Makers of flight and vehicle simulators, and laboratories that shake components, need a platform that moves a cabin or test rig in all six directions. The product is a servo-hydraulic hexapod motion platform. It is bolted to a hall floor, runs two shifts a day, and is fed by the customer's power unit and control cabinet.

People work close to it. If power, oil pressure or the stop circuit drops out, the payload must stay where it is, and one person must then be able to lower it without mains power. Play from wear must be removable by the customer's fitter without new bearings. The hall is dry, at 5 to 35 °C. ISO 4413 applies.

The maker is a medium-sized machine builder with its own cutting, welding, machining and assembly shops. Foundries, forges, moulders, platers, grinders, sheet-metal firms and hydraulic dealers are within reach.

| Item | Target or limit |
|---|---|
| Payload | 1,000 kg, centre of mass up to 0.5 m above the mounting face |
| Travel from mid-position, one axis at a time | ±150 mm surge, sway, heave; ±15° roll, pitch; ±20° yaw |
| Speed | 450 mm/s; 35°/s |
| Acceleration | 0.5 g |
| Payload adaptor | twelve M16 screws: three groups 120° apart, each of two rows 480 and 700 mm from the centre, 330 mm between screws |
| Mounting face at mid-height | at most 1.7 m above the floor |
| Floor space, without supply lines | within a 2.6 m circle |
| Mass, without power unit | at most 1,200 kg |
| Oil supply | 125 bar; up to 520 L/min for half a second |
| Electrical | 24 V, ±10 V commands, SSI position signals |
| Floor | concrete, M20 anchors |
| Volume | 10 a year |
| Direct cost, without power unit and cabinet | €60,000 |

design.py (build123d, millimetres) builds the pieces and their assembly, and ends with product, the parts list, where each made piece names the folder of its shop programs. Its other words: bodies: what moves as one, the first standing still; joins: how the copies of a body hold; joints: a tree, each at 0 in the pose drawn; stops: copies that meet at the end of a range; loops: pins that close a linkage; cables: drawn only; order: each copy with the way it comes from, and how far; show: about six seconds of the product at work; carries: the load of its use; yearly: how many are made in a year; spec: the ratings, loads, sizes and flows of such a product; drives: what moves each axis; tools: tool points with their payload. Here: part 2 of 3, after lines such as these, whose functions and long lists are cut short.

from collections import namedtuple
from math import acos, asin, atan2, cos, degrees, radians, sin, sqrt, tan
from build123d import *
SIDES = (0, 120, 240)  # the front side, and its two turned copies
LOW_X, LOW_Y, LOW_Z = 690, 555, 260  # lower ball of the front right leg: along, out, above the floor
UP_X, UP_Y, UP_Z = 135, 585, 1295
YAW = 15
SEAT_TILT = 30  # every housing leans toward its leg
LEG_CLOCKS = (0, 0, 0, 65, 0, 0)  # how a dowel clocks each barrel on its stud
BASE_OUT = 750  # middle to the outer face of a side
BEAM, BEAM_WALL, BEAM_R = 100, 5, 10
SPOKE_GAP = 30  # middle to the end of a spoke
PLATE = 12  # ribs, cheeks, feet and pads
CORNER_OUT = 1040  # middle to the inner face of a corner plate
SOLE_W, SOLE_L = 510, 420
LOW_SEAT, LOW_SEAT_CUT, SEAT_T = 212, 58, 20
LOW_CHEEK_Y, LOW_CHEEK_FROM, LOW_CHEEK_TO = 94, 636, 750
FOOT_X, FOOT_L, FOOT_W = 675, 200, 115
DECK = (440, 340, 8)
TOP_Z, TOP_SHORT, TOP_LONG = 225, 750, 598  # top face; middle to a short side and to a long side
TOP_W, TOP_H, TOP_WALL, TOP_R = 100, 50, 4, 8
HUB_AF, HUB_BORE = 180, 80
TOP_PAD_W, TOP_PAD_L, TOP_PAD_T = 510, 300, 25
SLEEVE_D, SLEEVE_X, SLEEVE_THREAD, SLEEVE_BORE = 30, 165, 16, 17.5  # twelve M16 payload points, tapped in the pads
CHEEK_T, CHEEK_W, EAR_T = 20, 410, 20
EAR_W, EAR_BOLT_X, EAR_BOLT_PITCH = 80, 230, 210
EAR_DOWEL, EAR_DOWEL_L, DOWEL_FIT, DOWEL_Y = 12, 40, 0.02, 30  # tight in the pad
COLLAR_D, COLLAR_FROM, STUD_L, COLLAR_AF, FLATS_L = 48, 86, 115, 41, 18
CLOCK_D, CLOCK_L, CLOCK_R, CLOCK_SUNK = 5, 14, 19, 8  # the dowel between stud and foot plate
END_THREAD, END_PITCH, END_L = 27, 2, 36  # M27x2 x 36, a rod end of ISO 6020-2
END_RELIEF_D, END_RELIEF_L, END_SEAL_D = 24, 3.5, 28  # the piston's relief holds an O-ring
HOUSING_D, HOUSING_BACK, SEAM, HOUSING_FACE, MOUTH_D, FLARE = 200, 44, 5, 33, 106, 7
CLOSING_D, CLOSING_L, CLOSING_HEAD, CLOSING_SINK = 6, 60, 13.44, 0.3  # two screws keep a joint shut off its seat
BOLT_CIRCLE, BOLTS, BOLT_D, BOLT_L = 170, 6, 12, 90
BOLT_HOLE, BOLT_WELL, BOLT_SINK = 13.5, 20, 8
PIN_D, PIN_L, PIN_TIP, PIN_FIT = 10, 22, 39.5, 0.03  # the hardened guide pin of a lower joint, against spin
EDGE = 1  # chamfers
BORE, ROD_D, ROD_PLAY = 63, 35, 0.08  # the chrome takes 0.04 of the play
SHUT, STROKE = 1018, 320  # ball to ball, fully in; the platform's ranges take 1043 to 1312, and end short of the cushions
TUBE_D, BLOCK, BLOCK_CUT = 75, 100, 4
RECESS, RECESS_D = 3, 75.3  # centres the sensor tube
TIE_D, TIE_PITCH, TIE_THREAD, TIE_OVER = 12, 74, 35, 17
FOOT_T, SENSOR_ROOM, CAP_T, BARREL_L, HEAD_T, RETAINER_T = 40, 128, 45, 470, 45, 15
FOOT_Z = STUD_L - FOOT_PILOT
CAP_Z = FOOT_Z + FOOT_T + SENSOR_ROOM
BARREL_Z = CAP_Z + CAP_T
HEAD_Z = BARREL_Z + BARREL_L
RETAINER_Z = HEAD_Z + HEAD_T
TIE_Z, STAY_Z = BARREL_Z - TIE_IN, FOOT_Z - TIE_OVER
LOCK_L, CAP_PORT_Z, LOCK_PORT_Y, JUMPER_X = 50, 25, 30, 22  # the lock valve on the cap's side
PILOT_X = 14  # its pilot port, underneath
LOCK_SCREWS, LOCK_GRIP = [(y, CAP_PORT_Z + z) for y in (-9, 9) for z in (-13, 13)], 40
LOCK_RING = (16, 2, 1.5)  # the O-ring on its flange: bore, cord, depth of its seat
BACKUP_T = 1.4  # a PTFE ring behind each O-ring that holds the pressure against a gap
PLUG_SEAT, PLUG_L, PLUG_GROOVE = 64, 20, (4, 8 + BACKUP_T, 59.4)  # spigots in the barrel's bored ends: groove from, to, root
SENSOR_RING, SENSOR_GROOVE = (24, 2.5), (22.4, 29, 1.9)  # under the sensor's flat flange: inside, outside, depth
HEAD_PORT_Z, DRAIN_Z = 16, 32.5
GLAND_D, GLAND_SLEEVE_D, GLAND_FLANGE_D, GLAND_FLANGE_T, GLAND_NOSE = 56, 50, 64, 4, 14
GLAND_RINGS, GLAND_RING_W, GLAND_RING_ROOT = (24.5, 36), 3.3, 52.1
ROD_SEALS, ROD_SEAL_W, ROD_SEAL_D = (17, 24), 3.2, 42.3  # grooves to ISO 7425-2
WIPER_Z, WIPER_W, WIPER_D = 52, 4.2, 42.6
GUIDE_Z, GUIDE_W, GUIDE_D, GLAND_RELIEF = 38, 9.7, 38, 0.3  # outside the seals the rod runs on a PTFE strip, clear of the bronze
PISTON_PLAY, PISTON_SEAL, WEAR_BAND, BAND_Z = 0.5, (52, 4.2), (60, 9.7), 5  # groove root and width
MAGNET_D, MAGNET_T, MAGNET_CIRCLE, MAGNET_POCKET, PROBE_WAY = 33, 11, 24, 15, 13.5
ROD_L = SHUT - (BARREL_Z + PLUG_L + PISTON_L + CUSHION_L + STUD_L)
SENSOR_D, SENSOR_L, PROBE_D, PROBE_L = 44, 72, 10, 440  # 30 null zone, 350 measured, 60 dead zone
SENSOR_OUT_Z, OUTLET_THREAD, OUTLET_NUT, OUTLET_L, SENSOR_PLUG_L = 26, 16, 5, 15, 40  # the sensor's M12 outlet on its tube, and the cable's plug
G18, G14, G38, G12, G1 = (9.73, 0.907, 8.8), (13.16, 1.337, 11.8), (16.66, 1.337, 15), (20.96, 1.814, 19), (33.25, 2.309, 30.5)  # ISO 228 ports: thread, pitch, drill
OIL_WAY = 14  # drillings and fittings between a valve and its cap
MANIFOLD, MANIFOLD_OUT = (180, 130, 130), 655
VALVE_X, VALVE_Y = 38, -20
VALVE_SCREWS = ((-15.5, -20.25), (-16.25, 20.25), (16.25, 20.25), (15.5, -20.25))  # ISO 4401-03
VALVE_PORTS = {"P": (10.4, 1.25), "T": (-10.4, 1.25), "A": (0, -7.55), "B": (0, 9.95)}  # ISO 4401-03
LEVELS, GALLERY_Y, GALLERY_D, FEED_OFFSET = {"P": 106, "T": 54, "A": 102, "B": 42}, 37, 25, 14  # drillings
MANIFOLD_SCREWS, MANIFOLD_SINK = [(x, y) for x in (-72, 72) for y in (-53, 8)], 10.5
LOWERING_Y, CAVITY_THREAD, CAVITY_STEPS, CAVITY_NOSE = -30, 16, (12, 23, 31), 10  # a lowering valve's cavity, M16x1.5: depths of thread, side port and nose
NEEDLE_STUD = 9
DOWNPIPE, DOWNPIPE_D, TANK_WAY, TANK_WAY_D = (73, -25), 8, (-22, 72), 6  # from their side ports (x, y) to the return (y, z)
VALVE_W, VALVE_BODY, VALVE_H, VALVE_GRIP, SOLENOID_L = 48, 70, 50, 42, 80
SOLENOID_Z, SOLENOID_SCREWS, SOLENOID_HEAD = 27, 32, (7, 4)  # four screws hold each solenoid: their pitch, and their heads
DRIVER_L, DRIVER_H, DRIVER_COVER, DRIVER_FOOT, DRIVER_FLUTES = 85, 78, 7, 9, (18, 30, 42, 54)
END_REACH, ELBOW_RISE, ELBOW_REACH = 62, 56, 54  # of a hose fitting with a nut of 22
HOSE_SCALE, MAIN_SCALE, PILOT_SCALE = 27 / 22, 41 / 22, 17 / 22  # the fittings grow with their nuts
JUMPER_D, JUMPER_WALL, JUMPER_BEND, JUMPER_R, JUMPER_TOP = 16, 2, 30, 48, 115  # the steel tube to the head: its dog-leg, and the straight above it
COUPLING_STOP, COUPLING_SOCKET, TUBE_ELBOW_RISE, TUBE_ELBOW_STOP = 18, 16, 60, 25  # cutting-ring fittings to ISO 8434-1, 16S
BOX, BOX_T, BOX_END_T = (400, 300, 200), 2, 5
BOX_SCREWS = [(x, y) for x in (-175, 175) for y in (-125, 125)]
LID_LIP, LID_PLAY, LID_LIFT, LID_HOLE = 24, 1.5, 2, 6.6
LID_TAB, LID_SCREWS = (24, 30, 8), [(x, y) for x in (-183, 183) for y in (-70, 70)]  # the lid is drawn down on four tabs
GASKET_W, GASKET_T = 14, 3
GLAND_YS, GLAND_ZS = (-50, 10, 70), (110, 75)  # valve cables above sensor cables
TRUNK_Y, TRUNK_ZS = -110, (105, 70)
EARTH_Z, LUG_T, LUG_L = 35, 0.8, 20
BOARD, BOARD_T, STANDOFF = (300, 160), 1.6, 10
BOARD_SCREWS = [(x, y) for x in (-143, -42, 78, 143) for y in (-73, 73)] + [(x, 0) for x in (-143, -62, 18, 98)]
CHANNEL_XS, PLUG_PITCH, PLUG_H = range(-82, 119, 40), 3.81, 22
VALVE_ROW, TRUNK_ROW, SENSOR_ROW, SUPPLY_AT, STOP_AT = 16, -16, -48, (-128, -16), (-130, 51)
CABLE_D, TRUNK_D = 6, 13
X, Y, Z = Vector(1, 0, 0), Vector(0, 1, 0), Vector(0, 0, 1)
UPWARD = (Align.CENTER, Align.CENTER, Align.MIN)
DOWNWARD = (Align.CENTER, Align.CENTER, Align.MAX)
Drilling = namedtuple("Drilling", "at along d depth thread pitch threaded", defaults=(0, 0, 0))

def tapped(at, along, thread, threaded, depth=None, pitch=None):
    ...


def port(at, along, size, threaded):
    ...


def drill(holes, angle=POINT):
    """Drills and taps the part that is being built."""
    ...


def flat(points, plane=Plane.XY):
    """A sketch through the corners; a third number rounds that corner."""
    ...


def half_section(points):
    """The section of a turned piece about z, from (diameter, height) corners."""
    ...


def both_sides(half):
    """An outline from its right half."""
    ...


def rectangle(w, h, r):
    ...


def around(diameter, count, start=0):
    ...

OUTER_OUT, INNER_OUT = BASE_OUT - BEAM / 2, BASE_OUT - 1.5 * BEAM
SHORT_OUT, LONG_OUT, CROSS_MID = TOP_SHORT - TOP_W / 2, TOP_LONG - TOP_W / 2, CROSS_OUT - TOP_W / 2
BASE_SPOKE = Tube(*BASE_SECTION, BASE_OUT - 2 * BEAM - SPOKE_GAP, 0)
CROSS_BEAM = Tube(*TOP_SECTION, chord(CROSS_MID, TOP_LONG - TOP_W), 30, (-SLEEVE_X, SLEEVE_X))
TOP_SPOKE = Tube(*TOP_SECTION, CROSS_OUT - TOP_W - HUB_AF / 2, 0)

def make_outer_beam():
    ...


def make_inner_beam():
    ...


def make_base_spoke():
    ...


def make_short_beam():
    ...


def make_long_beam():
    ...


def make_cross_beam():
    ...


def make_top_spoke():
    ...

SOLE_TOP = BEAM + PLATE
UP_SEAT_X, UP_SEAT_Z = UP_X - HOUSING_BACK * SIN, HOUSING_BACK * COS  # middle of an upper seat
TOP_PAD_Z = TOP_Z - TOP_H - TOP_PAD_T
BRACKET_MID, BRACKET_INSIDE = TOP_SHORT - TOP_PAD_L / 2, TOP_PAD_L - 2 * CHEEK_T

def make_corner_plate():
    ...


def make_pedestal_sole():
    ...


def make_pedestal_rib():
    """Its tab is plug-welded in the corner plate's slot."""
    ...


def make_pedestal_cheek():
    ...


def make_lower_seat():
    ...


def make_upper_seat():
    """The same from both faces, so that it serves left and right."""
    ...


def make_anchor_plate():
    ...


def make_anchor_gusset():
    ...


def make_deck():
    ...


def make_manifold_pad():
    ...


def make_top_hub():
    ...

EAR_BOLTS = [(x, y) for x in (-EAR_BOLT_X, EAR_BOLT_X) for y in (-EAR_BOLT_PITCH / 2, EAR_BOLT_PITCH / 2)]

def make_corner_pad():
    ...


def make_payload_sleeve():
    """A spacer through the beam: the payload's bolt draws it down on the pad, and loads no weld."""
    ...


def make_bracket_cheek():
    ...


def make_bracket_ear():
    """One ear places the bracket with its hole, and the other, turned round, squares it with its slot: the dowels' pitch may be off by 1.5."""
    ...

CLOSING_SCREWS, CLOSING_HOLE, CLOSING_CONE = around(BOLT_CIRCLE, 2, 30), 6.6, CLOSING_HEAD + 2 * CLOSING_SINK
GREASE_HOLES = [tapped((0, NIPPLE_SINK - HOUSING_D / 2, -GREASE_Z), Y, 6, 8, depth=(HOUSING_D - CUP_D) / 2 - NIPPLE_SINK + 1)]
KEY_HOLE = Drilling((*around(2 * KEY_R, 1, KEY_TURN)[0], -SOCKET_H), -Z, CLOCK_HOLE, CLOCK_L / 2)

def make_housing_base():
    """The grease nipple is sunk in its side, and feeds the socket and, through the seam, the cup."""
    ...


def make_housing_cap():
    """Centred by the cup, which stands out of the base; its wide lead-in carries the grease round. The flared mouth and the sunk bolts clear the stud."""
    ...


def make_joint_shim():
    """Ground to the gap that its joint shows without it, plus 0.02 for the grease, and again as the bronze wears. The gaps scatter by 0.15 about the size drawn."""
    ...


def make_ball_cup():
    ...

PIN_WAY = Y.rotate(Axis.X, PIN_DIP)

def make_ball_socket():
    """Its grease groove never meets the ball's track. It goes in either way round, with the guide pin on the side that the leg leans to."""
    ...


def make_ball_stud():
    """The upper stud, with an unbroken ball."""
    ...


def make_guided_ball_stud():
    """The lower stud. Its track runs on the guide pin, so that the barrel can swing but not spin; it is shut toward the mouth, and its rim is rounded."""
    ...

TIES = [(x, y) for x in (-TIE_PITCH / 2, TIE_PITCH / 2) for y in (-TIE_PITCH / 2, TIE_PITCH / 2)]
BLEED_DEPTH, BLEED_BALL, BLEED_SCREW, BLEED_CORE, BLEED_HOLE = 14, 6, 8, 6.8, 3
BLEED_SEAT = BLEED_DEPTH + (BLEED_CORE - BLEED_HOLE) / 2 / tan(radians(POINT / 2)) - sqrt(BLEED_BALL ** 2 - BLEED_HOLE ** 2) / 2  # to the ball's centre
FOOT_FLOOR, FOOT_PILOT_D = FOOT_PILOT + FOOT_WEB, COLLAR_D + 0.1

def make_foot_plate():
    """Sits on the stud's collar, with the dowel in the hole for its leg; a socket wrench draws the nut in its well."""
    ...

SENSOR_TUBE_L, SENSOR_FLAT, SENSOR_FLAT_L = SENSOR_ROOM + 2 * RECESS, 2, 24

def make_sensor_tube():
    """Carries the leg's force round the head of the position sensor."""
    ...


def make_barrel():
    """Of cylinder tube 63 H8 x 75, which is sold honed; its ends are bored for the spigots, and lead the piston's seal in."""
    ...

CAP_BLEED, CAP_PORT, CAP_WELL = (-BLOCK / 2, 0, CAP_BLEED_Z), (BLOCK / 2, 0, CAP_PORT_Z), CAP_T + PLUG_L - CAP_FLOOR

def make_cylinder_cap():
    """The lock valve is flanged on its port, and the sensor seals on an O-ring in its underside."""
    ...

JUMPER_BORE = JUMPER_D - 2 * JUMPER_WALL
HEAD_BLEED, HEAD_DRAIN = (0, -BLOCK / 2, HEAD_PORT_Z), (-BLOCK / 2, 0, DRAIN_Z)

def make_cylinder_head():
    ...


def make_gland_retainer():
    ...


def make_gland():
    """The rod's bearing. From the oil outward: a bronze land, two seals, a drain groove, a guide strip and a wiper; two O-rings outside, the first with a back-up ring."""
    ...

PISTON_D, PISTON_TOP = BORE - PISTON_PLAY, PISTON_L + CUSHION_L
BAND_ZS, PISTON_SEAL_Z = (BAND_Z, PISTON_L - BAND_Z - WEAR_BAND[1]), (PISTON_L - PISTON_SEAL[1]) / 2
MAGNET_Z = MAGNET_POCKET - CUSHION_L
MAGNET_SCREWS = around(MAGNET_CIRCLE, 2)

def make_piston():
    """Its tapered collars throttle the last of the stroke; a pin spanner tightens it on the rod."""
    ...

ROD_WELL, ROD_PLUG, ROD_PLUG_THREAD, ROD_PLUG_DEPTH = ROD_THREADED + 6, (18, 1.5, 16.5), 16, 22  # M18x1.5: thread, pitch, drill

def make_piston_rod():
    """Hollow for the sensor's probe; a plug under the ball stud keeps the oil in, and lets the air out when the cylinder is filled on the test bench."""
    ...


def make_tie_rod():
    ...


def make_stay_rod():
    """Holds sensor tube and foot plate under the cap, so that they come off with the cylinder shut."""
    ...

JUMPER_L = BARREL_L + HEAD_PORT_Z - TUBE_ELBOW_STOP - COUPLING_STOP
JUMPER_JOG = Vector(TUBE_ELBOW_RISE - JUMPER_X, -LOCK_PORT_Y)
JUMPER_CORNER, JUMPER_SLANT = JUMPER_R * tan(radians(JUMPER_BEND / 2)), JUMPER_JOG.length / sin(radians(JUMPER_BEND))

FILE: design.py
JUMPER_RUNS = (JUMPER_L - JUMPER_TOP - JUMPER_SLANT * cos(radians(JUMPER_BEND)) - 2 * JUMPER_CORNER, JUMPER_SLANT - 2 * JUMPER_CORNER, JUMPER_TOP)


def make_jumper_tube():
    """Steel from the lock valve to the head, so that no hose lies between a check and its chamber; the dog-leg takes up the barrel's stretch."""
    with BuildPart() as part:
        with BuildLine(Plane.XZ) as way:
            FilletPolyline((0, 0), (0, JUMPER_RUNS[0] + JUMPER_CORNER), (JUMPER_JOG.length, JUMPER_L - JUMPER_TOP - JUMPER_CORNER), (JUMPER_JOG.length, JUMPER_L), radius=JUMPER_R)
        with BuildSketch():
            Circle(JUMPER_D / 2)
            Circle(JUMPER_BORE / 2, mode=Mode.SUBTRACT)
        sweep(path=way.wire())
    return part.part


# ================================================================ valve manifold
def manifold_holes():
    wide, deep, high = MANIFOLD
    holes = [Drilling((x, y, high), -Z, 11, high) for x, y in MANIFOLD_SCREWS]
    for way in (-1, 1):
        for line in "PT":
            mouth = (way * wide / 2, GALLERY_Y, LEVELS[line])
            holes += [port(mouth, X * -way, G1, 22), Drilling(mouth, X * -way, GALLERY_D, wide / 2 + 2)]
        for x, y in VALVE_SCREWS:
            holes.append(tapped((way * VALVE_X + x, VALVE_Y + y, high), -Z, 5, 10))
        for line, (x, y) in VALVE_PORTS.items():
            holes.append(Drilling((way * VALVE_X + x, VALVE_Y + y, high), -Z, 7.5, high - LEVELS[line]))
            if line in "AB":
                mouth = (way * VALVE_X, -deep / 2, LEVELS[line])
                holes += [port(mouth, Y, G12, 17), Drilling(mouth, Y, OIL_WAY, deep / 2 + VALVE_Y + y + 1)]
            else:
                mouth = (way * VALVE_X + (FEED_OFFSET if line == "P" else -FEED_OFFSET), deep / 2, LEVELS[line])
                holes += [port(mouth, -Y, G38, 14.5), Drilling(mouth, -Y, OIL_WAY, deep / 2 - VALVE_Y - y + 1)]
    return holes


MANIFOLD_HOLES, MANIFOLD_WELL = manifold_holes(), 18
# A cartridge in each end face has its nose in A, and another in B. A downpipe joins their side ports to a drilling that runs into the nearer valve's return.
CAVITIES = [tapped((s * MANIFOLD[0] / 2, LOWERING_Y, LEVELS[line]), X * -s, CAVITY_THREAD, *CAVITY_STEPS[:2], 1.5) for line in "AB" for s in (-1, 1)]
CAVITY_NOSES = [Drilling(hole.at, hole.along, CAVITY_NOSE, CAVITY_STEPS[2]) for hole in CAVITIES]
DOWNPIPE_PORTS = [port((s * DOWNPIPE[0], DOWNPIPE[1], MANIFOLD[2]), -Z, G18, 10) for s in (-1, 1)]
TANK_WAY_PORTS = [port((s * MANIFOLD[0] / 2, *TANK_WAY), X * -s, G18, 10) for s in (-1, 1)]
LOWERING_HOLES = [*CAVITIES, *DOWNPIPE_PORTS, *TANK_WAY_PORTS,
                  *[Drilling(hole.at, hole.along, TANK_WAY_D, MANIFOLD[0] / 2 - VALVE_X) for hole in CAVITIES],
                  *[Drilling(hole.at, hole.along, DOWNPIPE_D, MANIFOLD[2] - LEVELS["B"]) for hole in DOWNPIPE_PORTS],
                  *[Drilling(hole.at, hole.along, TANK_WAY_D, MANIFOLD[0] / 2 - abs(s * VALVE_X + VALVE_PORTS["T"][0]) + 1) for hole, s in zip(TANK_WAY_PORTS, (-1, 1))]]


def make_manifold():
    """Pressure and return galleries run through it; each valve's A and B come out in front, and its lock valve's pilot behind."""
    with BuildPart() as part:
        Box(*MANIFOLD, align=UPWARD)
        with Locations(*[(x, y, MANIFOLD[2]) for x, y in MANIFOLD_SCREWS]):
            Cylinder(MANIFOLD_WELL / 2, MANIFOLD_SINK, align=DOWNWARD, mode=Mode.SUBTRACT)
        drill(MANIFOLD_HOLES + LOWERING_HOLES + CAVITY_NOSES)
    return part.part


# ================================================================ junction box
STANDOFF_D = 4.2


def bent_u(width, height, plane):
    """The section of a sheet bent up on two sides."""
    inner = width / 2 - BOX_T
    return flat([(-width / 2, height), (-width / 2, 0, 2 * BOX_T), (width / 2, 0, 2 * BOX_T), (width / 2, height),
                 (inner, height), (inner, BOX_T, BOX_T), (-inner, BOX_T, BOX_T), (-inner, height)], plane)


def make_box_body():
    with BuildPart() as part:
        extrude(bent_u(BOX[1], BOX[2], Plane.YZ), BOX[0] / 2 - BOX_END_T, both=True)
        with Locations(*BOX_SCREWS):
            Hole(3.3)
        with Locations(*BOARD_SCREWS):
            Hole(STANDOFF_D / 2)
    return part.part


BOX_END_OUTLINE = both_sides([(BOX[1] / 2, 0, 2 * BOX_T), (BOX[1] / 2, BOX[2])])
BOX_END_HOLES = [tapped((y, z, BOX_END_T), -Z, 12, BOX_END_T, pitch=1.5) for y in GLAND_YS for z in GLAND_ZS]
TRUNK_HOLES = [*[tapped((TRUNK_Y, z, BOX_END_T), -Z, 20, BOX_END_T, pitch=1.5) for z in TRUNK_ZS], tapped((TRUNK_Y, EARTH_Z, BOX_END_T), -Z, 5, BOX_END_T)]


def box_end(holes):
    with BuildPart() as part:
        extrude(flat(BOX_END_OUTLINE), BOX_END_T, Z)
        drill(holes)
    return part.part


def make_gland_plate():
    return box_end(BOX_END_HOLES)


def make_trunk_plate():
    return box_end(BOX_END_HOLES + TRUNK_HOLES)


LID_TAB_OUTLINE = [(x, y) for x, y, _ in rectangle(*LID_TAB[:2], 0)]
LID_TAB_HOLES = [tapped((0, 0, LID_TAB[2]), -Z, 5, LID_TAB[2])]


def make_lid_tab():
    """Stands above the rim, and stops the lid with its gasket squeezed by a third."""
    with BuildPart() as part:
        extrude(flat(LID_TAB_OUTLINE), LID_TAB[2], Z)
        drill(LID_TAB_HOLES)
    return part.part


LID = tuple(side + 2 * (LID_PLAY + BOX_T) for side in BOX[:2])


def make_box_lid():
    """Drawn as it is bent, with its lips upward."""
    with BuildPart() as part:
        extrude(bent_u(LID[1], LID_LIP, Plane.YZ), LID[0] / 2 - 2 * BOX_T, both=True)
        extrude(bent_u(LID[0], LID_LIP, Plane.XZ), LID[1] / 2 - 2 * BOX_T, both=True)
        with Locations(*LID_SCREWS):
            Hole(LID_HOLE / 2)
    return part.part


GASKET_OUTLINE = rectangle(BOX[0] - 1, BOX[1] - 1, 3)
GASKET_X, GASKET_Y, GASKET_NOTCH = (BOX[0] - 1) / 2 - GASKET_W, (BOX[1] - 1) / 2 - GASKET_W, BOX[0] / 2 - BOX_END_T + 0.5
GASKET_NOTCHES = [(x, y + s * (LID_TAB[1] / 2 + 1)) for _, y in LID_SCREWS[:2] for x, s in ((GASKET_X, -1), (GASKET_NOTCH, -1), (GASKET_NOTCH, 1), (GASKET_X, 1))]
GASKET_OPENING = both_sides([(GASKET_X, -GASKET_Y, 3), *GASKET_NOTCHES, (GASKET_X, GASKET_Y, 3)])


def make_lid_gasket():
    with BuildPart() as part:
        extrude(flat(GASKET_OUTLINE), GASKET_T, Z)
        extrude(flat(GASKET_OPENING), GASKET_T, Z, mode=Mode.SUBTRACT)
    return part.part


def make_junction_board():
    with BuildPart() as part:
        Box(*BOARD, BOARD_T, align=UPWARD)
        with Locations(*BOARD_SCREWS):
            Hole(1.6)
    return part.part


# ================================================================ bought parts
def hexagon(across, start, end):
    with BuildSketch(Plane.XY.offset(start)) as sketch:
        RegularPolygon(across / 2, 6, major_radius=False)
    return Solid.extrude(sketch.sketch.face(), Z * (end - start))


def make_cap_screw(d, length):
    head, key = {4: (7, 3), 5: (8.5, 4), 6: (10, 5), 10: (16, 8), 12: (18, 10), 16: (24, 14)}[d]
    with BuildPart() as part:
        revolve(half_section([(0, -length), (d - 1.2, -length), (d, 0.6 - length), (d, 0), (head, 0), (head, 0.9 * d), (0.88 * head, d), (0, d)]), Axis.Z)
        add(hexagon(key, 0.45 * d, d), mode=Mode.SUBTRACT)
    return part.part


def make_dome_screw(d, length, head, high, key):
    with BuildPart() as part:
        revolve(half_section([(0, -length), (d, -length), (d, 0), (head, 0), (head, 0.2 * high), (0.8 * head, 0.65 * high), (0.5 * head, high), (0, high)]), Axis.Z)
        add(hexagon(key, 0.4 * high, high), mode=Mode.SUBTRACT)
    return part.part


def make_closing_screw():
    with BuildPart() as part:
        cone = (CLOSING_HEAD - CLOSING_D) / 2
        revolve(half_section([(0, -CLOSING_L), (CLOSING_D, -CLOSING_L), (CLOSING_D, -cone), (CLOSING_HEAD, 0), (0, 0)]), Axis.Z)
        add(hexagon(4, -2.2, 0), mode=Mode.SUBTRACT)
    return part.part


def make_nut(d, across, high):
    with BuildPart() as part:
        add(hexagon(across, 0, high))
        Hole(d / 2)
    return part.part


def make_set_screw():
    with BuildPart() as part:
        revolve(half_section([(0, -8), (5.5, -8), (8, -6.75), (8, 0), (0, 0)]), Axis.Z)
        add(hexagon(4, -3, 0), mode=Mode.SUBTRACT)
    return part.part


def make_ball():
    with BuildPart() as part:
        Sphere(BLEED_BALL / 2)
    return part.part


def make_dowel(d, length):
    with BuildPart() as part:
        Cylinder(d / 2, length, align=UPWARD)
        chamfer(part.edges().filter_by(GeomType.CIRCLE), d / 10)
    return part.part


def make_o_ring(bore, cord):
    with BuildPart() as part:
        Torus((bore + cord) / 2, cord / 2)
    return part.part


def make_ring(bore, outside, width):
    with BuildPart() as part:
        Cylinder(outside / 2, width, align=UPWARD)
        Hole(bore / 2)
    return part.part


def make_grease_nipple():
    """Of the flush kind, which a pointed nozzle reaches down its well."""
    with BuildPart() as part:
        Cylinder(3, 6, align=DOWNWARD)
        add(hexagon(7, 0, 3))
        revolve(half_section([(0, 1), (2, 1), (5.5, 3), (0, 3)]), Axis.Z, mode=Mode.SUBTRACT)
    return part.part


def make_port_plug(size, length, head, key, vent=0):
    with BuildPart() as part:
        Cylinder(size[0] / 2, length, align=DOWNWARD)
        Cylinder(head / 2, 4, align=UPWARD)
        add(hexagon(key, -1, 4), mode=Mode.SUBTRACT)
        if vent:
            Hole(vent / 2)
    return part.part


def make_hose_end(size, stud, across, bore, k, elbow=False):
    """An ISO 1179 stud coupling with the swivel nut and crimped ferrule of its hose, as one solid"""
    with BuildPart() as part:
        with BuildLine() as way:
            if elbow:
                FilletPolyline((0, 0, -stud), (0, 0, ELBOW_RISE * k), (ELBOW_REACH * k, 0, ELBOW_RISE * k), radius=18 * k)
            else:
                Line((0, 0, -stud), (0, 0, END_REACH * k))
        path = way.wire()
        sweep(Face(Wire.make_circle(7 * k, Plane.XY.offset(-stud))), path)
        Cylinder(size[0] / 2, stud, align=DOWNWARD)
        add([hexagon(across, 0, 8 * k), hexagon(22 * k, 12 * k, 26 * k)])
        with Locations(Plane(path @ 1, z_dir=-(path % 1))):
            Cylinder(11.5 * k, 32 * k, align=UPWARD)
        sweep(Face(Wire.make_circle(bore / 2, Plane.XY.offset(-stud))), path, mode=Mode.SUBTRACT)
    return part.part


def make_tube_fitting(elbow=False):
    """An ISO 1179 stud coupling with its cutting ring and nut, as one solid"""
    stop = Plane((TUBE_ELBOW_STOP, 0, TUBE_ELBOW_RISE), z_dir=X) if elbow else Plane.XY.offset(COUPLING_STOP)
    with BuildPart() as part:
        Cylinder(G12[0] / 2, 14, align=DOWNWARD)
        Cylinder(11, stop.origin.Z, align=UPWARD)
        add(hexagon(27, 0, 9))
        if elbow:
            add(hexagon(30, 15, 34))
            with Locations((0, 0, TUBE_ELBOW_RISE)):
                Box(24, 24, 24)
                Cylinder(11, TUBE_ELBOW_STOP, rotation=(0, 90, 0), align=UPWARD)
        with Locations(stop):
            add(hexagon(30, -3, COUPLING_SOCKET))
            Cylinder(JUMPER_D / 2, COUPLING_SOCKET, align=UPWARD, mode=Mode.SUBTRACT)
            Cylinder(JUMPER_BORE / 2, TUBE_ELBOW_STOP + 3, align=DOWNWARD, mode=Mode.SUBTRACT)
        with Locations((0, 0, -14)):
            Cylinder((JUMPER_BORE + elbow) / 2, stop.origin.Z + 14 + 7 * elbow, align=UPWARD, mode=Mode.SUBTRACT)
    return part.part


def make_needle_valve():
    """Shut, with its knob and the seals on nose and shoulder as one solid"""
    nose = CAVITY_STEPS[2]
    with BuildPart() as part:
        revolve(half_section([(0, 1 - nose), (CAVITY_NOSE - EDGE, 1 - nose), (CAVITY_NOSE, 1.5 - nose), (CAVITY_NOSE, -NEEDLE_STUD), (CAVITY_THREAD, -NEEDLE_STUD), (CAVITY_THREAD, 0),
                              (8, 0), (8, 16), (20, 16), (22, 17), (22, 25), (20, 26), (0, 26)]), Axis.Z)
        add([hexagon(19, 0, 8), hexagon(13, 8, 12)])
    return part.part


def make_cable_gland(thread, across, high, cable):
    with BuildPart() as part:
        Cylinder(thread / 2, 8, align=DOWNWARD)
        add(hexagon(across, 0, 3.5))
        revolve(half_section([(0, 3.5), (thread, 3.5), (thread, 5.5), (1.1 * across, 5.5), (1.1 * across, high - 5), (thread, high), (0, high)]), Axis.Z)
        Hole(cable / 2 + 0.25)
    return part.part


def make_earth_lug():
    with BuildPart() as part:
        Cylinder(5, LUG_T, align=UPWARD)
        Box(LUG_L, 5, LUG_T, align=(Align.MIN, Align.CENTER, Align.MIN))
        with Locations((LUG_L, 0, 0)):
            Box(LUG_L / 2, 5, 5, align=(Align.MAX, Align.CENTER, Align.MIN))
        Hole(2.65)
    return part.part


def make_sensor_outlet():
    """A keyed M12 panel connector, on a short lead from the sensor."""
    with BuildPart() as part:
        Cylinder(OUTLET_THREAD / 2, 8, align=DOWNWARD)
        add(hexagon(19, 0, OUTLET_NUT))
        Cylinder(6, OUTLET_L, align=UPWARD)
    return part.part


def make_sensor_plug():
    with BuildPart() as part:
        revolve(half_section([(12, -8), (15, -8), (15, 4), (13, 4), (13, SENSOR_PLUG_L - 14), (9, SENSOR_PLUG_L), (0, SENSOR_PLUG_L), (0, 0), (12, 0)]), Axis.Z)
    return part.part


# Hoses A and B in front, the tube to the head on top, and the pilot underneath.
LOCK_PORTS = [*[port((LOCK_L, s * LOCK_PORT_Y, CAP_PORT_Z), -X, G12, 14.5) for s in (-1, 1)], port((JUMPER_X, LOCK_PORT_Y, CAP_T), -Z, G12, 14.5),
              port((PILOT_X, LOCK_PORT_Y, 0), Z, G14, 12.5)]
LOCK_WAYS = [Drilling(LOCK_PORTS[0].at, -X, OIL_WAY, LOCK_L - 8), Drilling((12, -LOCK_PORT_Y, CAP_PORT_Z), Y, OIL_WAY, LOCK_PORT_Y + 4), Drilling((0, 0, CAP_PORT_Z), X, OIL_WAY, 16),
             Drilling(LOCK_PORTS[1].at, -X, OIL_WAY, LOCK_L - JUMPER_X), Drilling(LOCK_PORTS[2].at, -Z, OIL_WAY, CAP_T - CAP_PORT_Z + 1)]


def make_lock_valve():
    """One line goes through its flange into the cap, the other on to the head. Each plug has the vent of a pilot piston; poppets, reliefs, pistons and their drillings are left out"""
    with BuildPart() as part:
        Box(LOCK_L, BLOCK, CAP_T, align=(Align.MIN, Align.CENTER, Align.MIN))
        chamfer(part.edges().filter_by(Axis.Z).group_by(Axis.X)[-1], BLOCK_CUT)
        with Locations(*[Plane((JUMPER_X + 5, s * BLOCK / 2, CAP_PORT_Z), z_dir=Y * s) for s in (-1, 1)]):
            Cylinder(9, 2, align=UPWARD)
            add(hexagon(8, -3, 2), mode=Mode.SUBTRACT)
            Hole(1, 5)
        with Locations(*[Plane((LOCK_L, y, z), z_dir=X) for y, z in LOCK_SCREWS]):
            CounterBoreHole(3.3, 5.5, LOCK_L - LOCK_GRIP)
        with Locations(Plane((0, 0, CAP_PORT_Z), z_dir=X)):
            Cylinder(LOCK_RING[0] / 2 + LOCK_RING[1], LOCK_RING[2], align=UPWARD, mode=Mode.SUBTRACT)
        drill(LOCK_PORTS + LOCK_WAYS)
    return part.part


def make_position_sensor():
    with BuildPart() as part:
        add(hexagon(46, -10, 0))
        Cylinder(SENSOR_D / 2, SENSOR_L, align=DOWNWARD)
        Cylinder(9, 25, align=UPWARD)
        Cylinder(PROBE_D / 2, PROBE_L, align=UPWARD)
    return part.part


def make_position_magnet():
    with BuildPart() as part:
        Cylinder(MAGNET_D / 2, MAGNET_T, align=DOWNWARD)
        Hole(PROBE_WAY / 2)
        with Locations(*MAGNET_SCREWS):
            Hole(2.15)
    return part.part


DRIVER_BACK = -30  # the electronics sit over the front solenoid, clear of the screws


def make_valve_body():
    with BuildPart() as part:
        Box(VALVE_W, VALVE_BODY, VALVE_H, align=UPWARD)
        with BuildSketch(Plane.XZ):
            with Locations((0, SOLENOID_Z)):
                RectangleRounded(VALVE_W - 2, VALVE_H - 4, 10)
        extrude(amount=VALVE_BODY / 2 + SOLENOID_L, both=True)
        with Locations(*[Plane((0, s * (VALVE_BODY / 2 + SOLENOID_L), SOLENOID_Z), X, Y * s) for s in (-1, 1)]):
            Cylinder(13, 8, align=UPWARD)
            with GridLocations(SOLENOID_SCREWS, SOLENOID_SCREWS, 2, 2):
                Cylinder(SOLENOID_HEAD[0] / 2, SOLENOID_HEAD[1], align=UPWARD)
                add(hexagon(3, SOLENOID_HEAD[1] / 2, SOLENOID_HEAD[1]), mode=Mode.SUBTRACT)
        with Locations(*[(x, y, VALVE_H) for x, y in VALVE_SCREWS]):
            CounterBoreHole(2.7, 4.75, VALVE_H - VALVE_GRIP)
        with Locations(*VALVE_PORTS.values()):
            Cylinder(3.75, 20, align=UPWARD, mode=Mode.SUBTRACT)
    return part.part


VALVE_PLUG_Z, VALVE_PLUG_L = VALVE_H + DRIVER_H / 2 + 6, 50


def make_valve_driver():
    """The valve's electronics: a fluted case on a foot and between two covers, with its keyed round plug."""
    with BuildPart() as part:
        with Locations((0, DRIVER_BACK, VALVE_H)):
            Box(VALVE_W, DRIVER_L, DRIVER_H, align=(Align.CENTER, Align.MAX, Align.MIN))
        chamfer(part.edges().group_by(Axis.Z)[-1], 3)
        with Locations(*[(s * VALVE_W / 2, DRIVER_BACK - DRIVER_L / 2, VALVE_H + z) for s in (-1, 1) for z in DRIVER_FLUTES]):
            Box(2, DRIVER_L - 2 * DRIVER_COVER, 3, mode=Mode.SUBTRACT)
        with BuildSketch(*[Plane.XZ.offset(y - DRIVER_BACK) for y in (DRIVER_COVER, DRIVER_L - DRIVER_COVER)]):
            with Locations((0, VALVE_H + DRIVER_H / 2)):
                Rectangle(VALVE_W + 2, DRIVER_H + 2)
                RectangleRounded(VALVE_W - 2, DRIVER_H - 2, 5, mode=Mode.SUBTRACT)
        extrude(amount=0.5, both=True, mode=Mode.SUBTRACT)
        with BuildSketch(Plane.XY.offset(VALVE_H + DRIVER_FOOT)):
            with Locations((0, DRIVER_BACK - DRIVER_L / 2)):
                Rectangle(VALVE_W + 2, DRIVER_L + 2)
                Rectangle(VALVE_W - 3, DRIVER_L - 3, mode=Mode.SUBTRACT)
        extrude(amount=1, mode=Mode.SUBTRACT)
        with Locations(Plane((0, DRIVER_BACK, VALVE_PLUG_Z), z_dir=Y)):
            Cylinder(10, VALVE_PLUG_L - 12, align=UPWARD)
            Cylinder(7, VALVE_PLUG_L, align=UPWARD)
            with Locations((0, 0, 18)):
                Cylinder(14, 16, align=UPWARD)
    return part.part


def make_connector(poles, pitch=PLUG_PITCH, deep=7.25):
    """An upright keyed header with its screw plug."""
    with BuildPart() as part:
        Box(poles * pitch + 1.4, deep, 9.2, align=UPWARD)
        with Locations((0, 0, 9.2)):
            Box(poles * pitch + 0.8, deep + 3.8, PLUG_H - 9.2, align=UPWARD)
        with Locations((0, 0, PLUG_H)):
            with GridLocations(pitch, 0, poles, 1):
                Box(pitch - 1.4, 2.6, 3, align=DOWNWARD, mode=Mode.SUBTRACT)
    return part.part


# ================================================================ places
def at(origin, z_dir, x_dir=None):
    return (Plane(origin, x_dir, z_dir) if x_dir else Plane(origin, z_dir=z_dir)).location


def point(place, *p):
    return (place * Pos(*p)).position


def way(place, direction):
    return point(place, *direction) - place.position


def each(places, *local):
    return [place * one for place in places for one in local]


sides = [Rot(0, 0, a) for a in SIDES]
corners = each(sides, Pos(0, CORNER_OUT, 0))
top = Pos(0, 0, UP_Z) * Rot(0, 0, YAW)
top_sides = each([top], *sides)
brackets = each(top_sides, Pos(0, -BRACKET_MID, 0))
LEGS = [(side, s) for side in sides for s in (-1, 1)]  # left and right leg of each side
low_joints = [side * Pos(s * LOW_X, -LOW_Y, LOW_Z) * Rot(0, -s * SEAT_TILT, 0) for side, s in LEGS]
up_joints = [top * side * Pos(s * UP_X, -UP_Y, 0) * Rot(0, 180 - s * SEAT_TILT, 0) * Rot(0, 0, 60) for side, s in LEGS]
joints = low_joints + up_joints
lengths = [(up.position - low.position).length for low, up in zip(low_joints, up_joints)]
axes = [(up.position - low.position).normalized() for low, up in zip(low_joints, up_joints)]
sockets = [joint * Rot(0, 0, 90 * s) * Rot(0, 180, 0) for joint, (_, s) in zip(joints, LEGS + LEGS)]
pin_axes = [way(socket, PIN_WAY) for socket in sockets[:6]]
lean_axes = [axis.cross(pin).normalized() for axis, pin in zip(axes, pin_axes)]
low_studs = [at(low.position, axis, lean.cross(axis)) for low, axis, lean in zip(low_joints, axes, lean_axes)]
barrels = [stud * Rot(0, 0, clock) for stud, clock in zip(low_studs, LEG_CLOCKS)]
up_studs = [barrel * Pos(0, 0, length) * Rot(180, 0, 0) for barrel, length in zip(barrels, lengths)]
pistons = [barrel * Pos(0, 0, BARREL_Z + PLUG_L + length - SHUT) for barrel, length in zip(barrels, lengths)]
caps, heads = each(barrels, Pos(0, 0, CAP_Z)), each(barrels, Pos(0, 0, HEAD_Z))
barrel_ends = each(barrels, Pos(0, 0, BARREL_Z), at((0, 0, HEAD_Z), -Z, X))
sensor_tubes = each(barrels, Pos(0, 0, FOOT_Z + FOOT_T - RECESS))
bleeds = [place for cap, head in zip(caps, heads) for place in (cap * at(CAP_BLEED, -X), head * at(HEAD_BLEED, -Y))]
locks = each(caps, Pos(BLOCK / 2, 0, 0))
cap_ends = each(locks, *[at(hole.at, -hole.along) for hole in LOCK_PORTS[:2]])
tube_ends, pilot_elbows = each(locks, Pos(LOCK_PORTS[2].at)), each(locks, at(LOCK_PORTS[3].at, -Z, X))
head_elbows = each(heads, at((BLOCK / 2, 0, HEAD_PORT_Z), X, -Z))
outlets = each(sensor_tubes, at((TUBE_D / 2 - SENSOR_FLAT, 0, SENSOR_OUT_Z), X))
manifolds = each(sides, Pos(0, -MANIFOLD_OUT, SOLE_TOP))
valves = each(manifolds, *[Pos(s * VALVE_X, VALVE_Y, MANIFOLD[2]) for s in (-1, 1)])
ELBOW_WAYS = {(-1, "A"): 150, (-1, "B"): 165, (1, "A"): -25, (1, "B"): -115}  # degrees from +x toward +z
valve_elbows = each(manifolds, *[at((s * VALVE_X, -MANIFOLD[1] / 2, LEVELS[line]), -Y, (cos(radians(a)), 0, sin(radians(a)))) for (s, line), a in ELBOW_WAYS.items()])
MAIN_ENDS, MAIN_WAYS = (1, 1, -1), (Y, (0, -4, 1), Y)  # the end of each manifold that takes its mains, and where they head; the other end is plugged
gallery_ends, gallery_plugs = ([manifold * at((s * end * MANIFOLD[0] / 2, GALLERY_Y, LEVELS[line]), X * s * end, heading)
                                for manifold, end, heading in zip(manifolds, MAIN_ENDS, MAIN_WAYS) for line in "PT"] for s in (1, -1))
pilot_feeds = each(manifolds, *[at((s * VALVE_X + FEED_OFFSET, MANIFOLD[1] / 2, LEVELS["P"]), Y, (s, 0, 1)) for s in (-1, 1)])
feed_plugs = each(manifolds, *[at((s * VALVE_X - FEED_OFFSET, MANIFOLD[1] / 2, LEVELS["T"]), Y) for s in (-1, 1)])
lowering_valves, refill_valves, port_plugs = (each(manifolds, *[at(hole.at, -hole.along) for hole in holes]) for holes in (CAVITIES[:2], CAVITIES[2:], DOWNPIPE_PORTS + TANK_WAY_PORTS))
box = Pos(0, 0, BEAM + DECK[2])
board = box * Pos(0, 0, STANDOFF)
lid = box * Pos(0, 0, BOX[2] + LID_LIFT + BOX_T) * Rot(180, 0, 0)
box_glands = [box * at((s * BOX[0] / 2, y, z), X * s) for z in GLAND_ZS for s, y in zip((-1, 1, 1, 1, -1, -1), (GLAND_YS[k] for k in (0, 0, 1, 2, 2, 1)))]
trunk_glands = [box * at((-BOX[0] / 2, TRUNK_Y, z), -X) for z in TRUNK_ZS]
valve_plugs, trunk_plugs, sensor_plugs = ([board * Pos(x + shift, row, BOARD_T) for x in CHANNEL_XS] for row, shift in ((VALVE_ROW, -2.5 * PLUG_PITCH), (TRUNK_ROW, 0), (SENSOR_ROW, 0)))
supply_plug, stop_plug = board * Pos(*SUPPLY_AT, BOARD_T), board * Pos(*STOP_AT, BOARD_T) * Rot(0, 0, -90)
earth = box * at((BOX_END_T - BOX[0] / 2, TRUNK_Y, EARTH_Z), X, Y)


def copies(places, piece):
    return [place * piece for place in places]


if __name__ == "__main__":
    assembly = Compound(children=[
        *copies(each(sides, Pos(0, -OUTER_OUT, BEAM / 2)), make_outer_beam()),  # Outer beam
        *copies(each(sides, Pos(0, -INNER_OUT, BEAM / 2)), make_inner_beam()),  # Inner beam
        *copies(each(sides, Pos(0, -SPOKE_GAP - BASE_SPOKE.length / 2, BEAM / 2) * Rot(0, 0, 90)), make_base_spoke()),  # Base spoke
        Pos(0, 0, BEAM) * make_deck(),  # Deck-1
        *copies(each(sides, Pos(0, -MANIFOLD_OUT, BEAM)), make_manifold_pad()),  # Manifold pad
        *copies(each(corners, at((0, PLATE, 0), -Y, X)), make_corner_plate()),  # Corner plate
        *copies(each(corners, Pos(0, -SOLE_L / 2, BEAM)), make_pedestal_sole()),  # Pedestal sole
        *copies(each(corners, at((-PLATE / 2, 0, 0), X, Y)), make_pedestal_rib()),  # Pedestal rib
        *copies([side * at((s * LOW_CHEEK_FROM, y - LOW_Y + s * PLATE / 2, SOLE_TOP), Y * -s, X * s) for side, s in LEGS for y in (-LOW_CHEEK_Y, LOW_CHEEK_Y)], make_pedestal_cheek()),  # Pedestal cheek
        *copies([joint * Pos(0, 0, -HOUSING_BACK - SEAT_T) * Rot(0, 0, 90 - 90 * s) for joint, (_, s) in zip(low_joints, LEGS)], make_lower_seat()),  # Lower seat
        *copies([side * Pos(s * FOOT_X, -BASE_OUT, 0) for side, s in LEGS], make_anchor_plate()),  # Anchor plate
        *copies([side * at((s * FOOT_X + e * (FOOT_L / 2 - PLATE) + PLATE / 2, -BASE_OUT, PLATE), -X, -Y) for side, s in LEGS for e in (-1, 1)], make_anchor_gusset()),  # Anchor gusset
        *copies(each(top_sides, Pos(0, -SHORT_OUT, TOP_Z - TOP_H / 2)), make_short_beam()),  # Short beam
        *copies(each(top_sides, Rot(0, 0, 60) * Pos(0, -LONG_OUT, TOP_Z - TOP_H / 2)), make_long_beam()),  # Long beam
        *copies(each(top_sides, Pos(0, -CROSS_MID, TOP_Z - TOP_H / 2)), make_cross_beam()),  # Cross beam
        *copies(each(top_sides, Pos(0, -(HUB_AF + TOP_SPOKE.length) / 2, TOP_Z - TOP_H / 2) * Rot(0, 0, 90)), make_top_spoke()),  # Top spoke
        top * Pos(0, 0, TOP_Z - TOP_H) * make_top_hub(),  # Top hub-1
        *copies(each(brackets, Pos(0, 0, TOP_PAD_Z)), make_corner_pad()),  # Corner pad
        *copies(each(top_sides, *[Pos(x, -y, TOP_Z - TOP_H) for y in (SHORT_OUT, CROSS_MID) for x in CROSS_BEAM.sleeves]), make_payload_sleeve()),  # Payload sleeve
        *copies(each(top_sides, *[Pos(x, -CROSS_MID, TOP_Z) for x in CROSS_BEAM.sleeves]), make_cap_screw(SLEEVE_THREAD, 70)),  # Payload screw

        *copies(each(brackets, *[at((0, s * (BRACKET_INSIDE + CHEEK_T) / 2 + CHEEK_T / 2, 0), -Y, X) for s in (-1, 1)]), make_bracket_cheek()),  # Bracket cheek
        *copies(each(brackets, *[Rot(0, 0, a) * Pos((TOP_PAD_W - EAR_W) / 2, 0, TOP_PAD_Z - EAR_T) for a in (180, 0)]), make_bracket_ear()),  # Bracket ear
        *copies([top * side * Pos(s * UP_SEAT_X, -UP_Y, UP_SEAT_Z) * Rot(0, -s * SEAT_TILT, 0) * Pos(0, 0, SEAT_T * (s < 0)) * Rot(0, 90 - 90 * s, 0) for side, s in LEGS], make_upper_seat()),  # Upper seat
        *copies(each(brackets, *[at((x, y, TOP_PAD_Z - EAR_T), -Z) for x, y in EAR_BOLTS]), make_cap_screw(16, 40)),  # Bracket screw
        *copies(each(brackets, *[Pos(x, DOWEL_Y, TOP_PAD_Z - EAR_T) for x in (-EAR_BOLT_X, EAR_BOLT_X)]), make_dowel(EAR_DOWEL, EAR_DOWEL_L)),  # Bracket dowel
        *copies(joints, make_housing_base()),  # Housing base
        *copies(joints, make_housing_cap()),  # Housing cap
        *copies(each(joints, Pos(0, 0, SEAM)), make_joint_shim()),  # Joint shim
        *copies(sockets, make_ball_socket()),  # Ball socket
        *copies(joints, make_ball_cup()),  # Ball cup
        *copies(each(joints, *[Pos(x, y, HOUSING_FACE - BOLT_SINK) for x, y in around(BOLT_CIRCLE, BOLTS)]), make_cap_screw(BOLT_D, BOLT_L)),  # Housing bolt
        *copies(each(joints, *[at((x, y, CLOSING_SINK - HOUSING_BACK), -Z) for x, y in CLOSING_SCREWS]), make_closing_screw()),  # Closing screw
        *copies(each(joints, at(GREASE_HOLES[0].at, -Y)), make_grease_nipple()),  # Grease nipple
        *copies(each(sockets[:6], at(PIN_WAY * PIN_TIP, PIN_WAY)), make_dowel(PIN_D, PIN_L)),  # Guide pin
        *copies(each(low_joints, Pos(KEY_HOLE.at) * Pos(0, 0, -KEY_HOLE.depth)), make_dowel(CLOCK_D, CLOCK_L)),  # Socket dowel
        *copies(low_studs, make_guided_ball_stud()),  # Guided ball stud
        *copies(up_studs, make_ball_stud()),  # Ball stud
        *copies(each(low_studs, Pos(CLOCK_R, 0, STUD_L - CLOCK_SUNK)), make_dowel(CLOCK_D, CLOCK_L)),  # Clocking dowel
        *copies(each(barrels, Pos(0, 0, FOOT_Z)), make_foot_plate()),  # Foot plate
        *copies(each(barrels, Pos(0, 0, FOOT_Z + FOOT_FLOOR)), make_nut(END_THREAD, 41, 23.8)),  # Stud nut
        *copies(sensor_tubes, make_sensor_tube()),  # Sensor tube
        *copies(caps, make_cylinder_cap()),  # Cylinder cap
        *copies(locks, make_lock_valve()),  # Lock valve
        *copies(each(locks, at((LOCK_RING[2] / 2, 0, CAP_PORT_Z), X)), make_o_ring(*LOCK_RING[:2])),  # Lock valve O-ring
        *copies(each(locks, *[at((LOCK_GRIP, y, z), X) for y, z in LOCK_SCREWS]), make_cap_screw(6, 50)),  # Lock valve screw
        *copies(each(barrels, Pos(0, 0, BARREL_Z)), make_barrel()),  # Barrel
        *copies(heads, make_cylinder_head()),  # Cylinder head
        *copies(heads, make_gland()),  # Gland
        *copies(each(heads, Pos(0, 0, HEAD_T)), make_gland_retainer()),  # Gland retainer
        *copies(each(barrels, *[Pos(x, y, TIE_Z) for x, y in TIES]), make_tie_rod()),  # Tie rod
        *copies(each(barrels, *[Pos(x, y, STAY_Z) for x, y in TIES]), make_stay_rod()),  # Stay rod
        *copies(each(barrels, *[at((x, y, z), Z * s) for z, s in ((FOOT_Z, -1), (RETAINER_Z + RETAINER_T, 1)) for x, y in TIES]), make_nut(TIE_D, 18, 10.8)),  # Tie rod nut
        *copies(each(barrel_ends, Pos(0, 0, (sum(PLUG_GROOVE[:2]) + BACKUP_T) / 2)), make_o_ring(59, 3)),  # Barrel O-ring
        *copies(each(barrel_ends, Pos(0, 0, PLUG_GROOVE[0])), make_ring(PLUG_GROOVE[2], PLUG_SEAT, BACKUP_T)),  # Barrel back-up ring
        *copies(each(heads, *[Pos(0, 0, z + GLAND_RING_W / 2) for z in GLAND_RINGS]), make_o_ring(52, 2.5)),  # Gland O-ring
        *copies(each(heads, Pos(0, 0, GLAND_RINGS[0] + GLAND_RING_W)), make_ring(GLAND_RING_ROOT, GLAND_D, BACKUP_T)),  # Gland back-up ring
        *copies(each(heads, *[Pos(0, 0, z + 0.1) for z in ROD_SEALS]), make_ring(ROD_D - 1, ROD_SEAL_D, ROD_SEAL_W - 0.2)),  # Rod seal
        *copies(each(heads, Pos(0, 0, GUIDE_Z + 0.1)), make_ring(ROD_D, GUIDE_D, GUIDE_W - 0.2)),  # Rod guide
        *copies(each(heads, Pos(0, 0, WIPER_Z + 0.1)), make_ring(ROD_D - 1, WIPER_D, WIPER_W - 0.2)),  # Wiper
        *copies(each(bleeds, Pos(0, 0, -BLEED_SEAT)), make_ball()),  # Bleed ball
        *copies(each(bleeds, Pos(0, 0, BLEED_BALL / 2 + BLEED_SCREW - BLEED_SEAT)), make_set_screw()),  # Bleed screw
        *copies(each(heads, at(HEAD_DRAIN, -X)), make_port_plug(G18, 8, 14, 5, vent=3)),  # Weep plug
        *copies(each(caps, Pos(0, 0, RECESS)), make_position_sensor()),  # Position sensor
        *copies(each(caps, Pos(0, 0, RECESS + SENSOR_GROOVE[2] / 2)), make_o_ring(*SENSOR_RING)),  # Sensor O-ring
        *copies(outlets, make_sensor_outlet()),  # Sensor outlet
        *copies(each(outlets, Pos(0, 0, OUTLET_L)), make_sensor_plug()),  # Sensor plug
        *copies(pistons, make_piston()),  # Piston
        *copies(each(pistons, Pos(0, 0, PISTON_TOP)), make_piston_rod()),  # Piston rod
        *copies(each(pistons, Pos(0, 0, PISTON_SEAL_Z + 0.1)), make_ring(PISTON_SEAL[0], BORE + 1.4, PISTON_SEAL[1] - 0.2)),  # Piston seal
        *copies(each(pistons, *[Pos(0, 0, z + 0.1) for z in BAND_ZS]), make_ring(WEAR_BAND[0], BORE - 0.03, WEAR_BAND[1] - 0.2)),  # Wear band
        *copies(each(pistons, Pos(0, 0, PISTON_TOP + END_RELIEF_L / 2)), make_o_ring(24, 2.5)),  # Piston O-ring
        *copies(each(pistons, Pos(0, 0, PISTON_TOP + ROD_L - ROD_WELL)), make_port_plug(ROD_PLUG, 12, 23, 8)),  # Rod plug
        *copies(each(pistons, Pos(0, 0, MAGNET_Z)), make_position_magnet()),  # Position magnet
        *copies(each(pistons, *[at((x, y, MAGNET_Z - MAGNET_T), -Z) for x, y in MAGNET_SCREWS]), make_cap_screw(4, 16)),  # Magnet screw
        *copies(tube_ends, make_tube_fitting()),  # Tube coupling
        *copies(head_elbows, make_tube_fitting(elbow=True)),  # Tube elbow
        *copies(each(tube_ends, at((0, 0, COUPLING_STOP), Z, JUMPER_JOG)), make_jumper_tube()),  # Jumper tube
        *copies(cap_ends, make_hose_end(G12, 14, 27, OIL_WAY, HOSE_SCALE)),  # Hose end
        *copies(valve_elbows, make_hose_end(G12, 14, 27, OIL_WAY, HOSE_SCALE, elbow=True)),  # Hose elbow
        *copies(gallery_ends, make_hose_end(G1, 18, 41, 23, MAIN_SCALE, elbow=True)),  # Main elbow
        *copies(pilot_elbows, make_hose_end(G14, 12, 19, 5, PILOT_SCALE, elbow=True)),  # Pilot elbow
        *copies(pilot_feeds, make_hose_end(G38, 12, 22, 5, PILOT_SCALE, elbow=True)),  # Pilot feed
        *copies(gallery_plugs, make_port_plug(G1, 16, 40, 17)),  # Main plug
        *copies(feed_plugs, make_port_plug(G38, 12, 22, 8)),  # Feed plug
        *copies(port_plugs, make_port_plug(G18, 8, 14, 5)),  # Port plug
        *copies(lowering_valves, make_needle_valve()),  # Lowering valve
        *copies(refill_valves, make_needle_valve()),  # Refill valve
        *copies(manifolds, make_manifold()),  # Manifold
        *copies(each(manifolds, *[Pos(x, y, MANIFOLD[2] - MANIFOLD_SINK) for x, y in MANIFOLD_SCREWS]), make_cap_screw(10, 130)),  # Manifold screw
        *copies(valves, make_valve_body()),  # Valve body
        *copies(valves, make_valve_driver()),  # Valve driver
        *copies(each(valves, *[Pos(x, y, VALVE_GRIP) for x, y in VALVE_SCREWS]), make_cap_screw(5, 50)),  # Valve screw
        box * make_box_body(),  # Box body-1
        box * at((BOX[0] / 2 - BOX_END_T, 0, 0), X, Y) * make_gland_plate(),  # Gland plate-1
        box * at((-BOX[0] / 2, 0, 0), X, Y) * make_trunk_plate(),  # Trunk plate-1
        *copies(each([box], *[Pos(x, y, BOX[2] + LID_LIFT - LID_TAB[2]) for x, y in LID_SCREWS]), make_lid_tab()),  # Lid tab
        earth * make_earth_lug(),  # Earth lug-1
        earth * Pos(0, 0, LUG_T) * make_cap_screw(5, 8),  # Earth screw-1
        lid * make_box_lid(),  # Box lid-1
        lid * Pos(0, 0, BOX_T) * make_lid_gasket(),  # Lid gasket-1
        *copies(each([lid], *[at((x, y, 0), -Z) for x, y in LID_SCREWS]), make_dome_screw(5, 8, 9.5, 2.75, 3)),  # Lid screw
        *copies(each([box], *[Pos(x, y, BOX_T) for x, y in BOX_SCREWS]), make_cap_screw(6, 8)),  # Box screw
        *copies(each([box], *[Pos(x, y, 0) for x, y in BOARD_SCREWS]), make_ring(3, STANDOFF_D, STANDOFF)),  # Standoff
        board * make_junction_board(),  # Junction board-1
        *copies(each([board], *[Pos(x, y, BOARD_T) for x, y in BOARD_SCREWS]), make_dome_screw(3, 6, 5.6, 2.4, 2)),  # Board screw
        *copies(valve_plugs, make_connector(5)),  # Valve connector
        *copies(sensor_plugs + trunk_plugs, make_connector(6)),  # Signal connector
        supply_plug * make_connector(3, 5.08, 8.6),  # Supply connector-1
        stop_plug * make_connector(4),  # Stop connector-1
        *copies(box_glands, make_cable_gland(12, 15, 22, CABLE_D)),  # Cable gland
        *copies(trunk_glands, make_cable_gland(20, 24, 30, TRUNK_D)),  # Trunk gland
    ])


# ================================================================ the product
def some(piece, k, count=1):
    """The k-th set of so many copies."""
    return [f"{piece}-{k * count + n + 1}" for n in range(count)]


def one(piece, k):
    return f"{piece}-{k + 1}"


def made(name, material, finish):
    return {name: {"folder": name.lower().replace(" ", "_"), "material": material, "finish": finish}}


def male(d, pitch, length):
    return [{"male": True, "d": d, "pitch": pitch, "from": [0, 0, 0], "to": [0, 0, length]}]


def fitting(name, what, grams, size, stud):
    return {name: {"bought": f"{what} with captive seal", "material": STEEL, "finish": "zinc steel", "grams": grams, "threads": male(*size[:2], -stud)}}


STEEL, C45, BRONZE = "mild steel S235", "steel C45", "phosphor bronze"
BLACK, YELLOW, GREY = "#1c1d20 paint", "#f5c211 paint", "#e2e2de paint"
VALVE = "proportional valve ISO 4401-03, 80 L/min, shut without power, with electronics 24 V 1.5 A"  # 32 L/min at 5 bar over each edge
pieces = {}
for piece in ("Outer beam", "Inner beam", "Base spoke", "Deck", "Manifold pad", "Corner plate", "Pedestal sole", "Pedestal rib", "Pedestal cheek", "Lower seat",
              "Anchor plate", "Anchor gusset", "Short beam", "Long beam", "Cross beam", "Top spoke", "Top hub", "Corner pad", "Payload sleeve",
              "Bracket cheek", "Bracket ear", "Upper seat", "Gland retainer"):
    pieces |= made(piece, STEEL, BLACK)
for piece in ("Foot plate", "Cylinder cap", "Cylinder head"):
    pieces |= made(piece, C45, BLACK)
for piece in ("Barrel", "Sensor tube"):
    pieces |= made(piece, "structural steel S355", BLACK)
for piece in ("Housing base", "Housing cap"):
    pieces |= made(piece, C45, YELLOW)
for piece in ("Ball cup", "Ball socket", "Gland"):
    pieces |= made(piece, BRONZE, "bronze")
for piece in ("Box body", "Gland plate", "Trunk plate", "Lid tab", "Box lid"):
    pieces |= made(piece, STEEL, GREY)
pieces |= {
    **made("Ball stud", "alloy steel 42CrMo4", "chrome"), **made("Piston", C45, "steel"), **made("Piston rod", C45, "chrome"),
    **made("Tie rod", "alloy steel 42CrMo4", "blackened steel"), **made("Stay rod", "alloy steel 42CrMo4", "blackened steel"),
    **made("Guided ball stud", "alloy steel 42CrMo4", "chrome"), **made("Jumper tube", STEEL, BLACK),
    **made("Joint shim", "stainless steel 430", "stainless steel"), **made("Manifold", "aluminium 6061-T6", "aluminium"),
    **made("Lid gasket", "foam", "black foam"), **made("Junction board", "FR4", "green"),
    "Payload screw": {"bought": "ISO4762 M16x70"},
    "Bracket screw": {"bought": "ISO4762 M16x40", "finish": "blackened steel"},
    "Bracket dowel": {"bought": f"ISO2338 {EAR_DOWEL}x{EAR_DOWEL_L}"},
    "Housing bolt": {"bought": f"ISO4762 M{BOLT_D}x{BOLT_L}", "finish": YELLOW},
    "Closing screw": {"bought": f"ISO10642 M{CLOSING_D}x{CLOSING_L}"},
    "Guide pin": {"bought": f"hardened dowel pin ISO 8734 A, {PIN_D} m6 x {PIN_L}, 60 HRC", "material": "bearing steel 100Cr6", "finish": "steel", "grams": 13},
    "Clocking dowel": {"bought": f"ISO2338 {CLOCK_D}x{CLOCK_L}"},
    "Socket dowel": {"bought": f"ISO2338 {CLOCK_D}x{CLOCK_L}"},
    "Stud nut": {"bought": "hexagon nut ISO 8673 M27x2, class 8", "material": C45, "finish": "zinc steel", "grams": 165},
    "Lock valve screw": {"bought": "ISO4762 M6x50"},
    "Earth screw": {"bought": "ISO4762 M5x8", "finish": "zinc steel"},
    "Earth lug": {"bought": "ring terminal M5, 6 mm2", "material": "copper", "finish": "tin", "grams": 2},
    "Tie rod nut": {"bought": "ISO4032 M12", "finish": "blackened steel"},
    "Bleed ball": {"bought": "BALL 6"},
    "Bleed screw": {"bought": "ISO4026 M8x8"},
    "Magnet screw": {"bought": "ISO4762 M4x16", "finish": "stainless steel"},
    "Manifold screw": {"bought": "ISO4762 M10x130"},
    "Valve screw": {"bought": "ISO4762 M5x50"},
    "Lid screw": {"bought": "ISO7380 M5x8"},
    "Box screw": {"bought": "ISO4762 M6x8"},
    "Board screw": {"bought": "ISO7045 M3x6"},
    "Standoff": {"bought": "STANDOFF M3x10"},
    "Barrel O-ring": {"bought": "ORING 59x3", "material": "rubber NBR"},
    "Gland O-ring": {"bought": "ORING 52x2.5", "material": "rubber NBR"},
    "Piston O-ring": {"bought": "ORING 24x2.5", "material": "rubber NBR"},
    "Sensor O-ring": {"bought": "ORING 24x2.5", "material": "rubber NBR"},
    "Lock valve O-ring": {"bought": "ORING 16x2", "material": "rubber NBR"},
    "Rod seal": {"bought": "rod seal 35 x 42.3 x 3.2, PTFE step ring on an NBR energiser", "material": "rubber NBR", "finish": "black rubber", "grams": 3},
    "Wiper": {"bought": "rod wiper 35 x 42.6 x 4.2, NBR", "material": "rubber NBR", "finish": "black rubber", "grams": 3},
    "Piston seal": {"bought": "piston seal 63 x 52 x 4.2, PTFE glide ring on an NBR energiser", "material": "rubber NBR", "finish": "black rubber", "grams": 7},
    "Wear band": {"bought": "guide strip 9.7 x 1.5 for bore 63, bronze-filled PTFE", "material": "PTFE", "finish": "brown plastic", "grams": 8, "flexible": True},
    "Rod guide": {"bought": "guide strip 9.7 x 1.5 for rod 35, bronze-filled PTFE", "material": "PTFE", "finish": "brown plastic", "grams": 5, "flexible": True},
    "Barrel back-up ring": {"bought": "spiral back-up ring 59.4 x 64 x 1.4, PTFE", "material": "PTFE", "finish": "white plastic", "grams": 1.4, "flexible": True},
    "Gland back-up ring": {"bought": "spiral back-up ring 52.1 x 56 x 1.4, PTFE", "material": "PTFE", "finish": "white plastic", "grams": 1, "flexible": True},
    "Grease nipple": {"bought": "flush grease nipple DIN 3405 A M6", "material": STEEL, "finish": "zinc steel", "grams": 2, "threads": male(6, 1, -6)},
    "Port plug": {"bought": "screw plug G1/8 with captive seal", "material": STEEL, "finish": "zinc steel", "grams": 8, "threads": male(*G18[:2], -8)},
    "Rod plug": {"bought": "screw plug M18x1.5 with captive seal", "material": STEEL, "finish": "zinc steel", "grams": 30, "threads": male(*ROD_PLUG[:2], -12)},
    "Weep plug": {"bought": "breather plug G1/8 with a sintered filter", "material": STEEL, "finish": "zinc steel", "grams": 7, "threads": male(*G18[:2], -8)},
    **fitting("Feed plug", "screw plug G3/8", 25, G38, 12), **fitting("Main plug", "screw plug G1", 125, G1, 16),
    **fitting("Hose end", "straight hose fitting G1/2 DN16", 220, G12, 14), **fitting("Hose elbow", "swivel elbow hose fitting G1/2 DN16", 280, G12, 14),
    **fitting("Main elbow", "swivel elbow hose fitting G1 DN25", 850, G1, 18),
    **fitting("Pilot elbow", "swivel elbow hose fitting G1/4 DN6", 90, G14, 12), **fitting("Pilot feed", "swivel elbow hose fitting G3/8 DN6", 105, G38, 12),
    **fitting("Tube coupling", "cutting-ring stud coupling 16S G1/2", 150, G12, 14), **fitting("Tube elbow", "cutting-ring swivel elbow 16S on a G1/2 stud", 330, G12, 14),
    **fitting("Lowering valve", "needle valve cartridge M16x1.5, 350 bar, 1 mm orifice, knob and lock nut,", 70, (CAVITY_THREAD, 1.5), NEEDLE_STUD),
    **fitting("Refill valve", "needle valve cartridge M16x1.5, 350 bar, 1.6 mm orifice, knob and lock nut,", 70, (CAVITY_THREAD, 1.5), NEEDLE_STUD),
    "Position sensor": {"bought": "magnetostrictive rod position sensor 350 mm, flat flange, SSI, 24 V 0.1 A", "material": "stainless steel 304", "finish": "stainless steel", "grams": 600,
                        "threads": male(18, 1.5, 25)},
    "Sensor outlet": {"bought": "M12 panel connector, 8 poles, screened, M16x1.5, with 0.3 m lead", "material": "brass C360", "finish": "nickel", "grams": 25,
                      "threads": [*male(OUTLET_THREAD, 1.5, -8), {"male": True, "d": 12, "pitch": 1, "from": [0, 0, OUTLET_NUT], "to": [0, 0, OUTLET_L]}]},
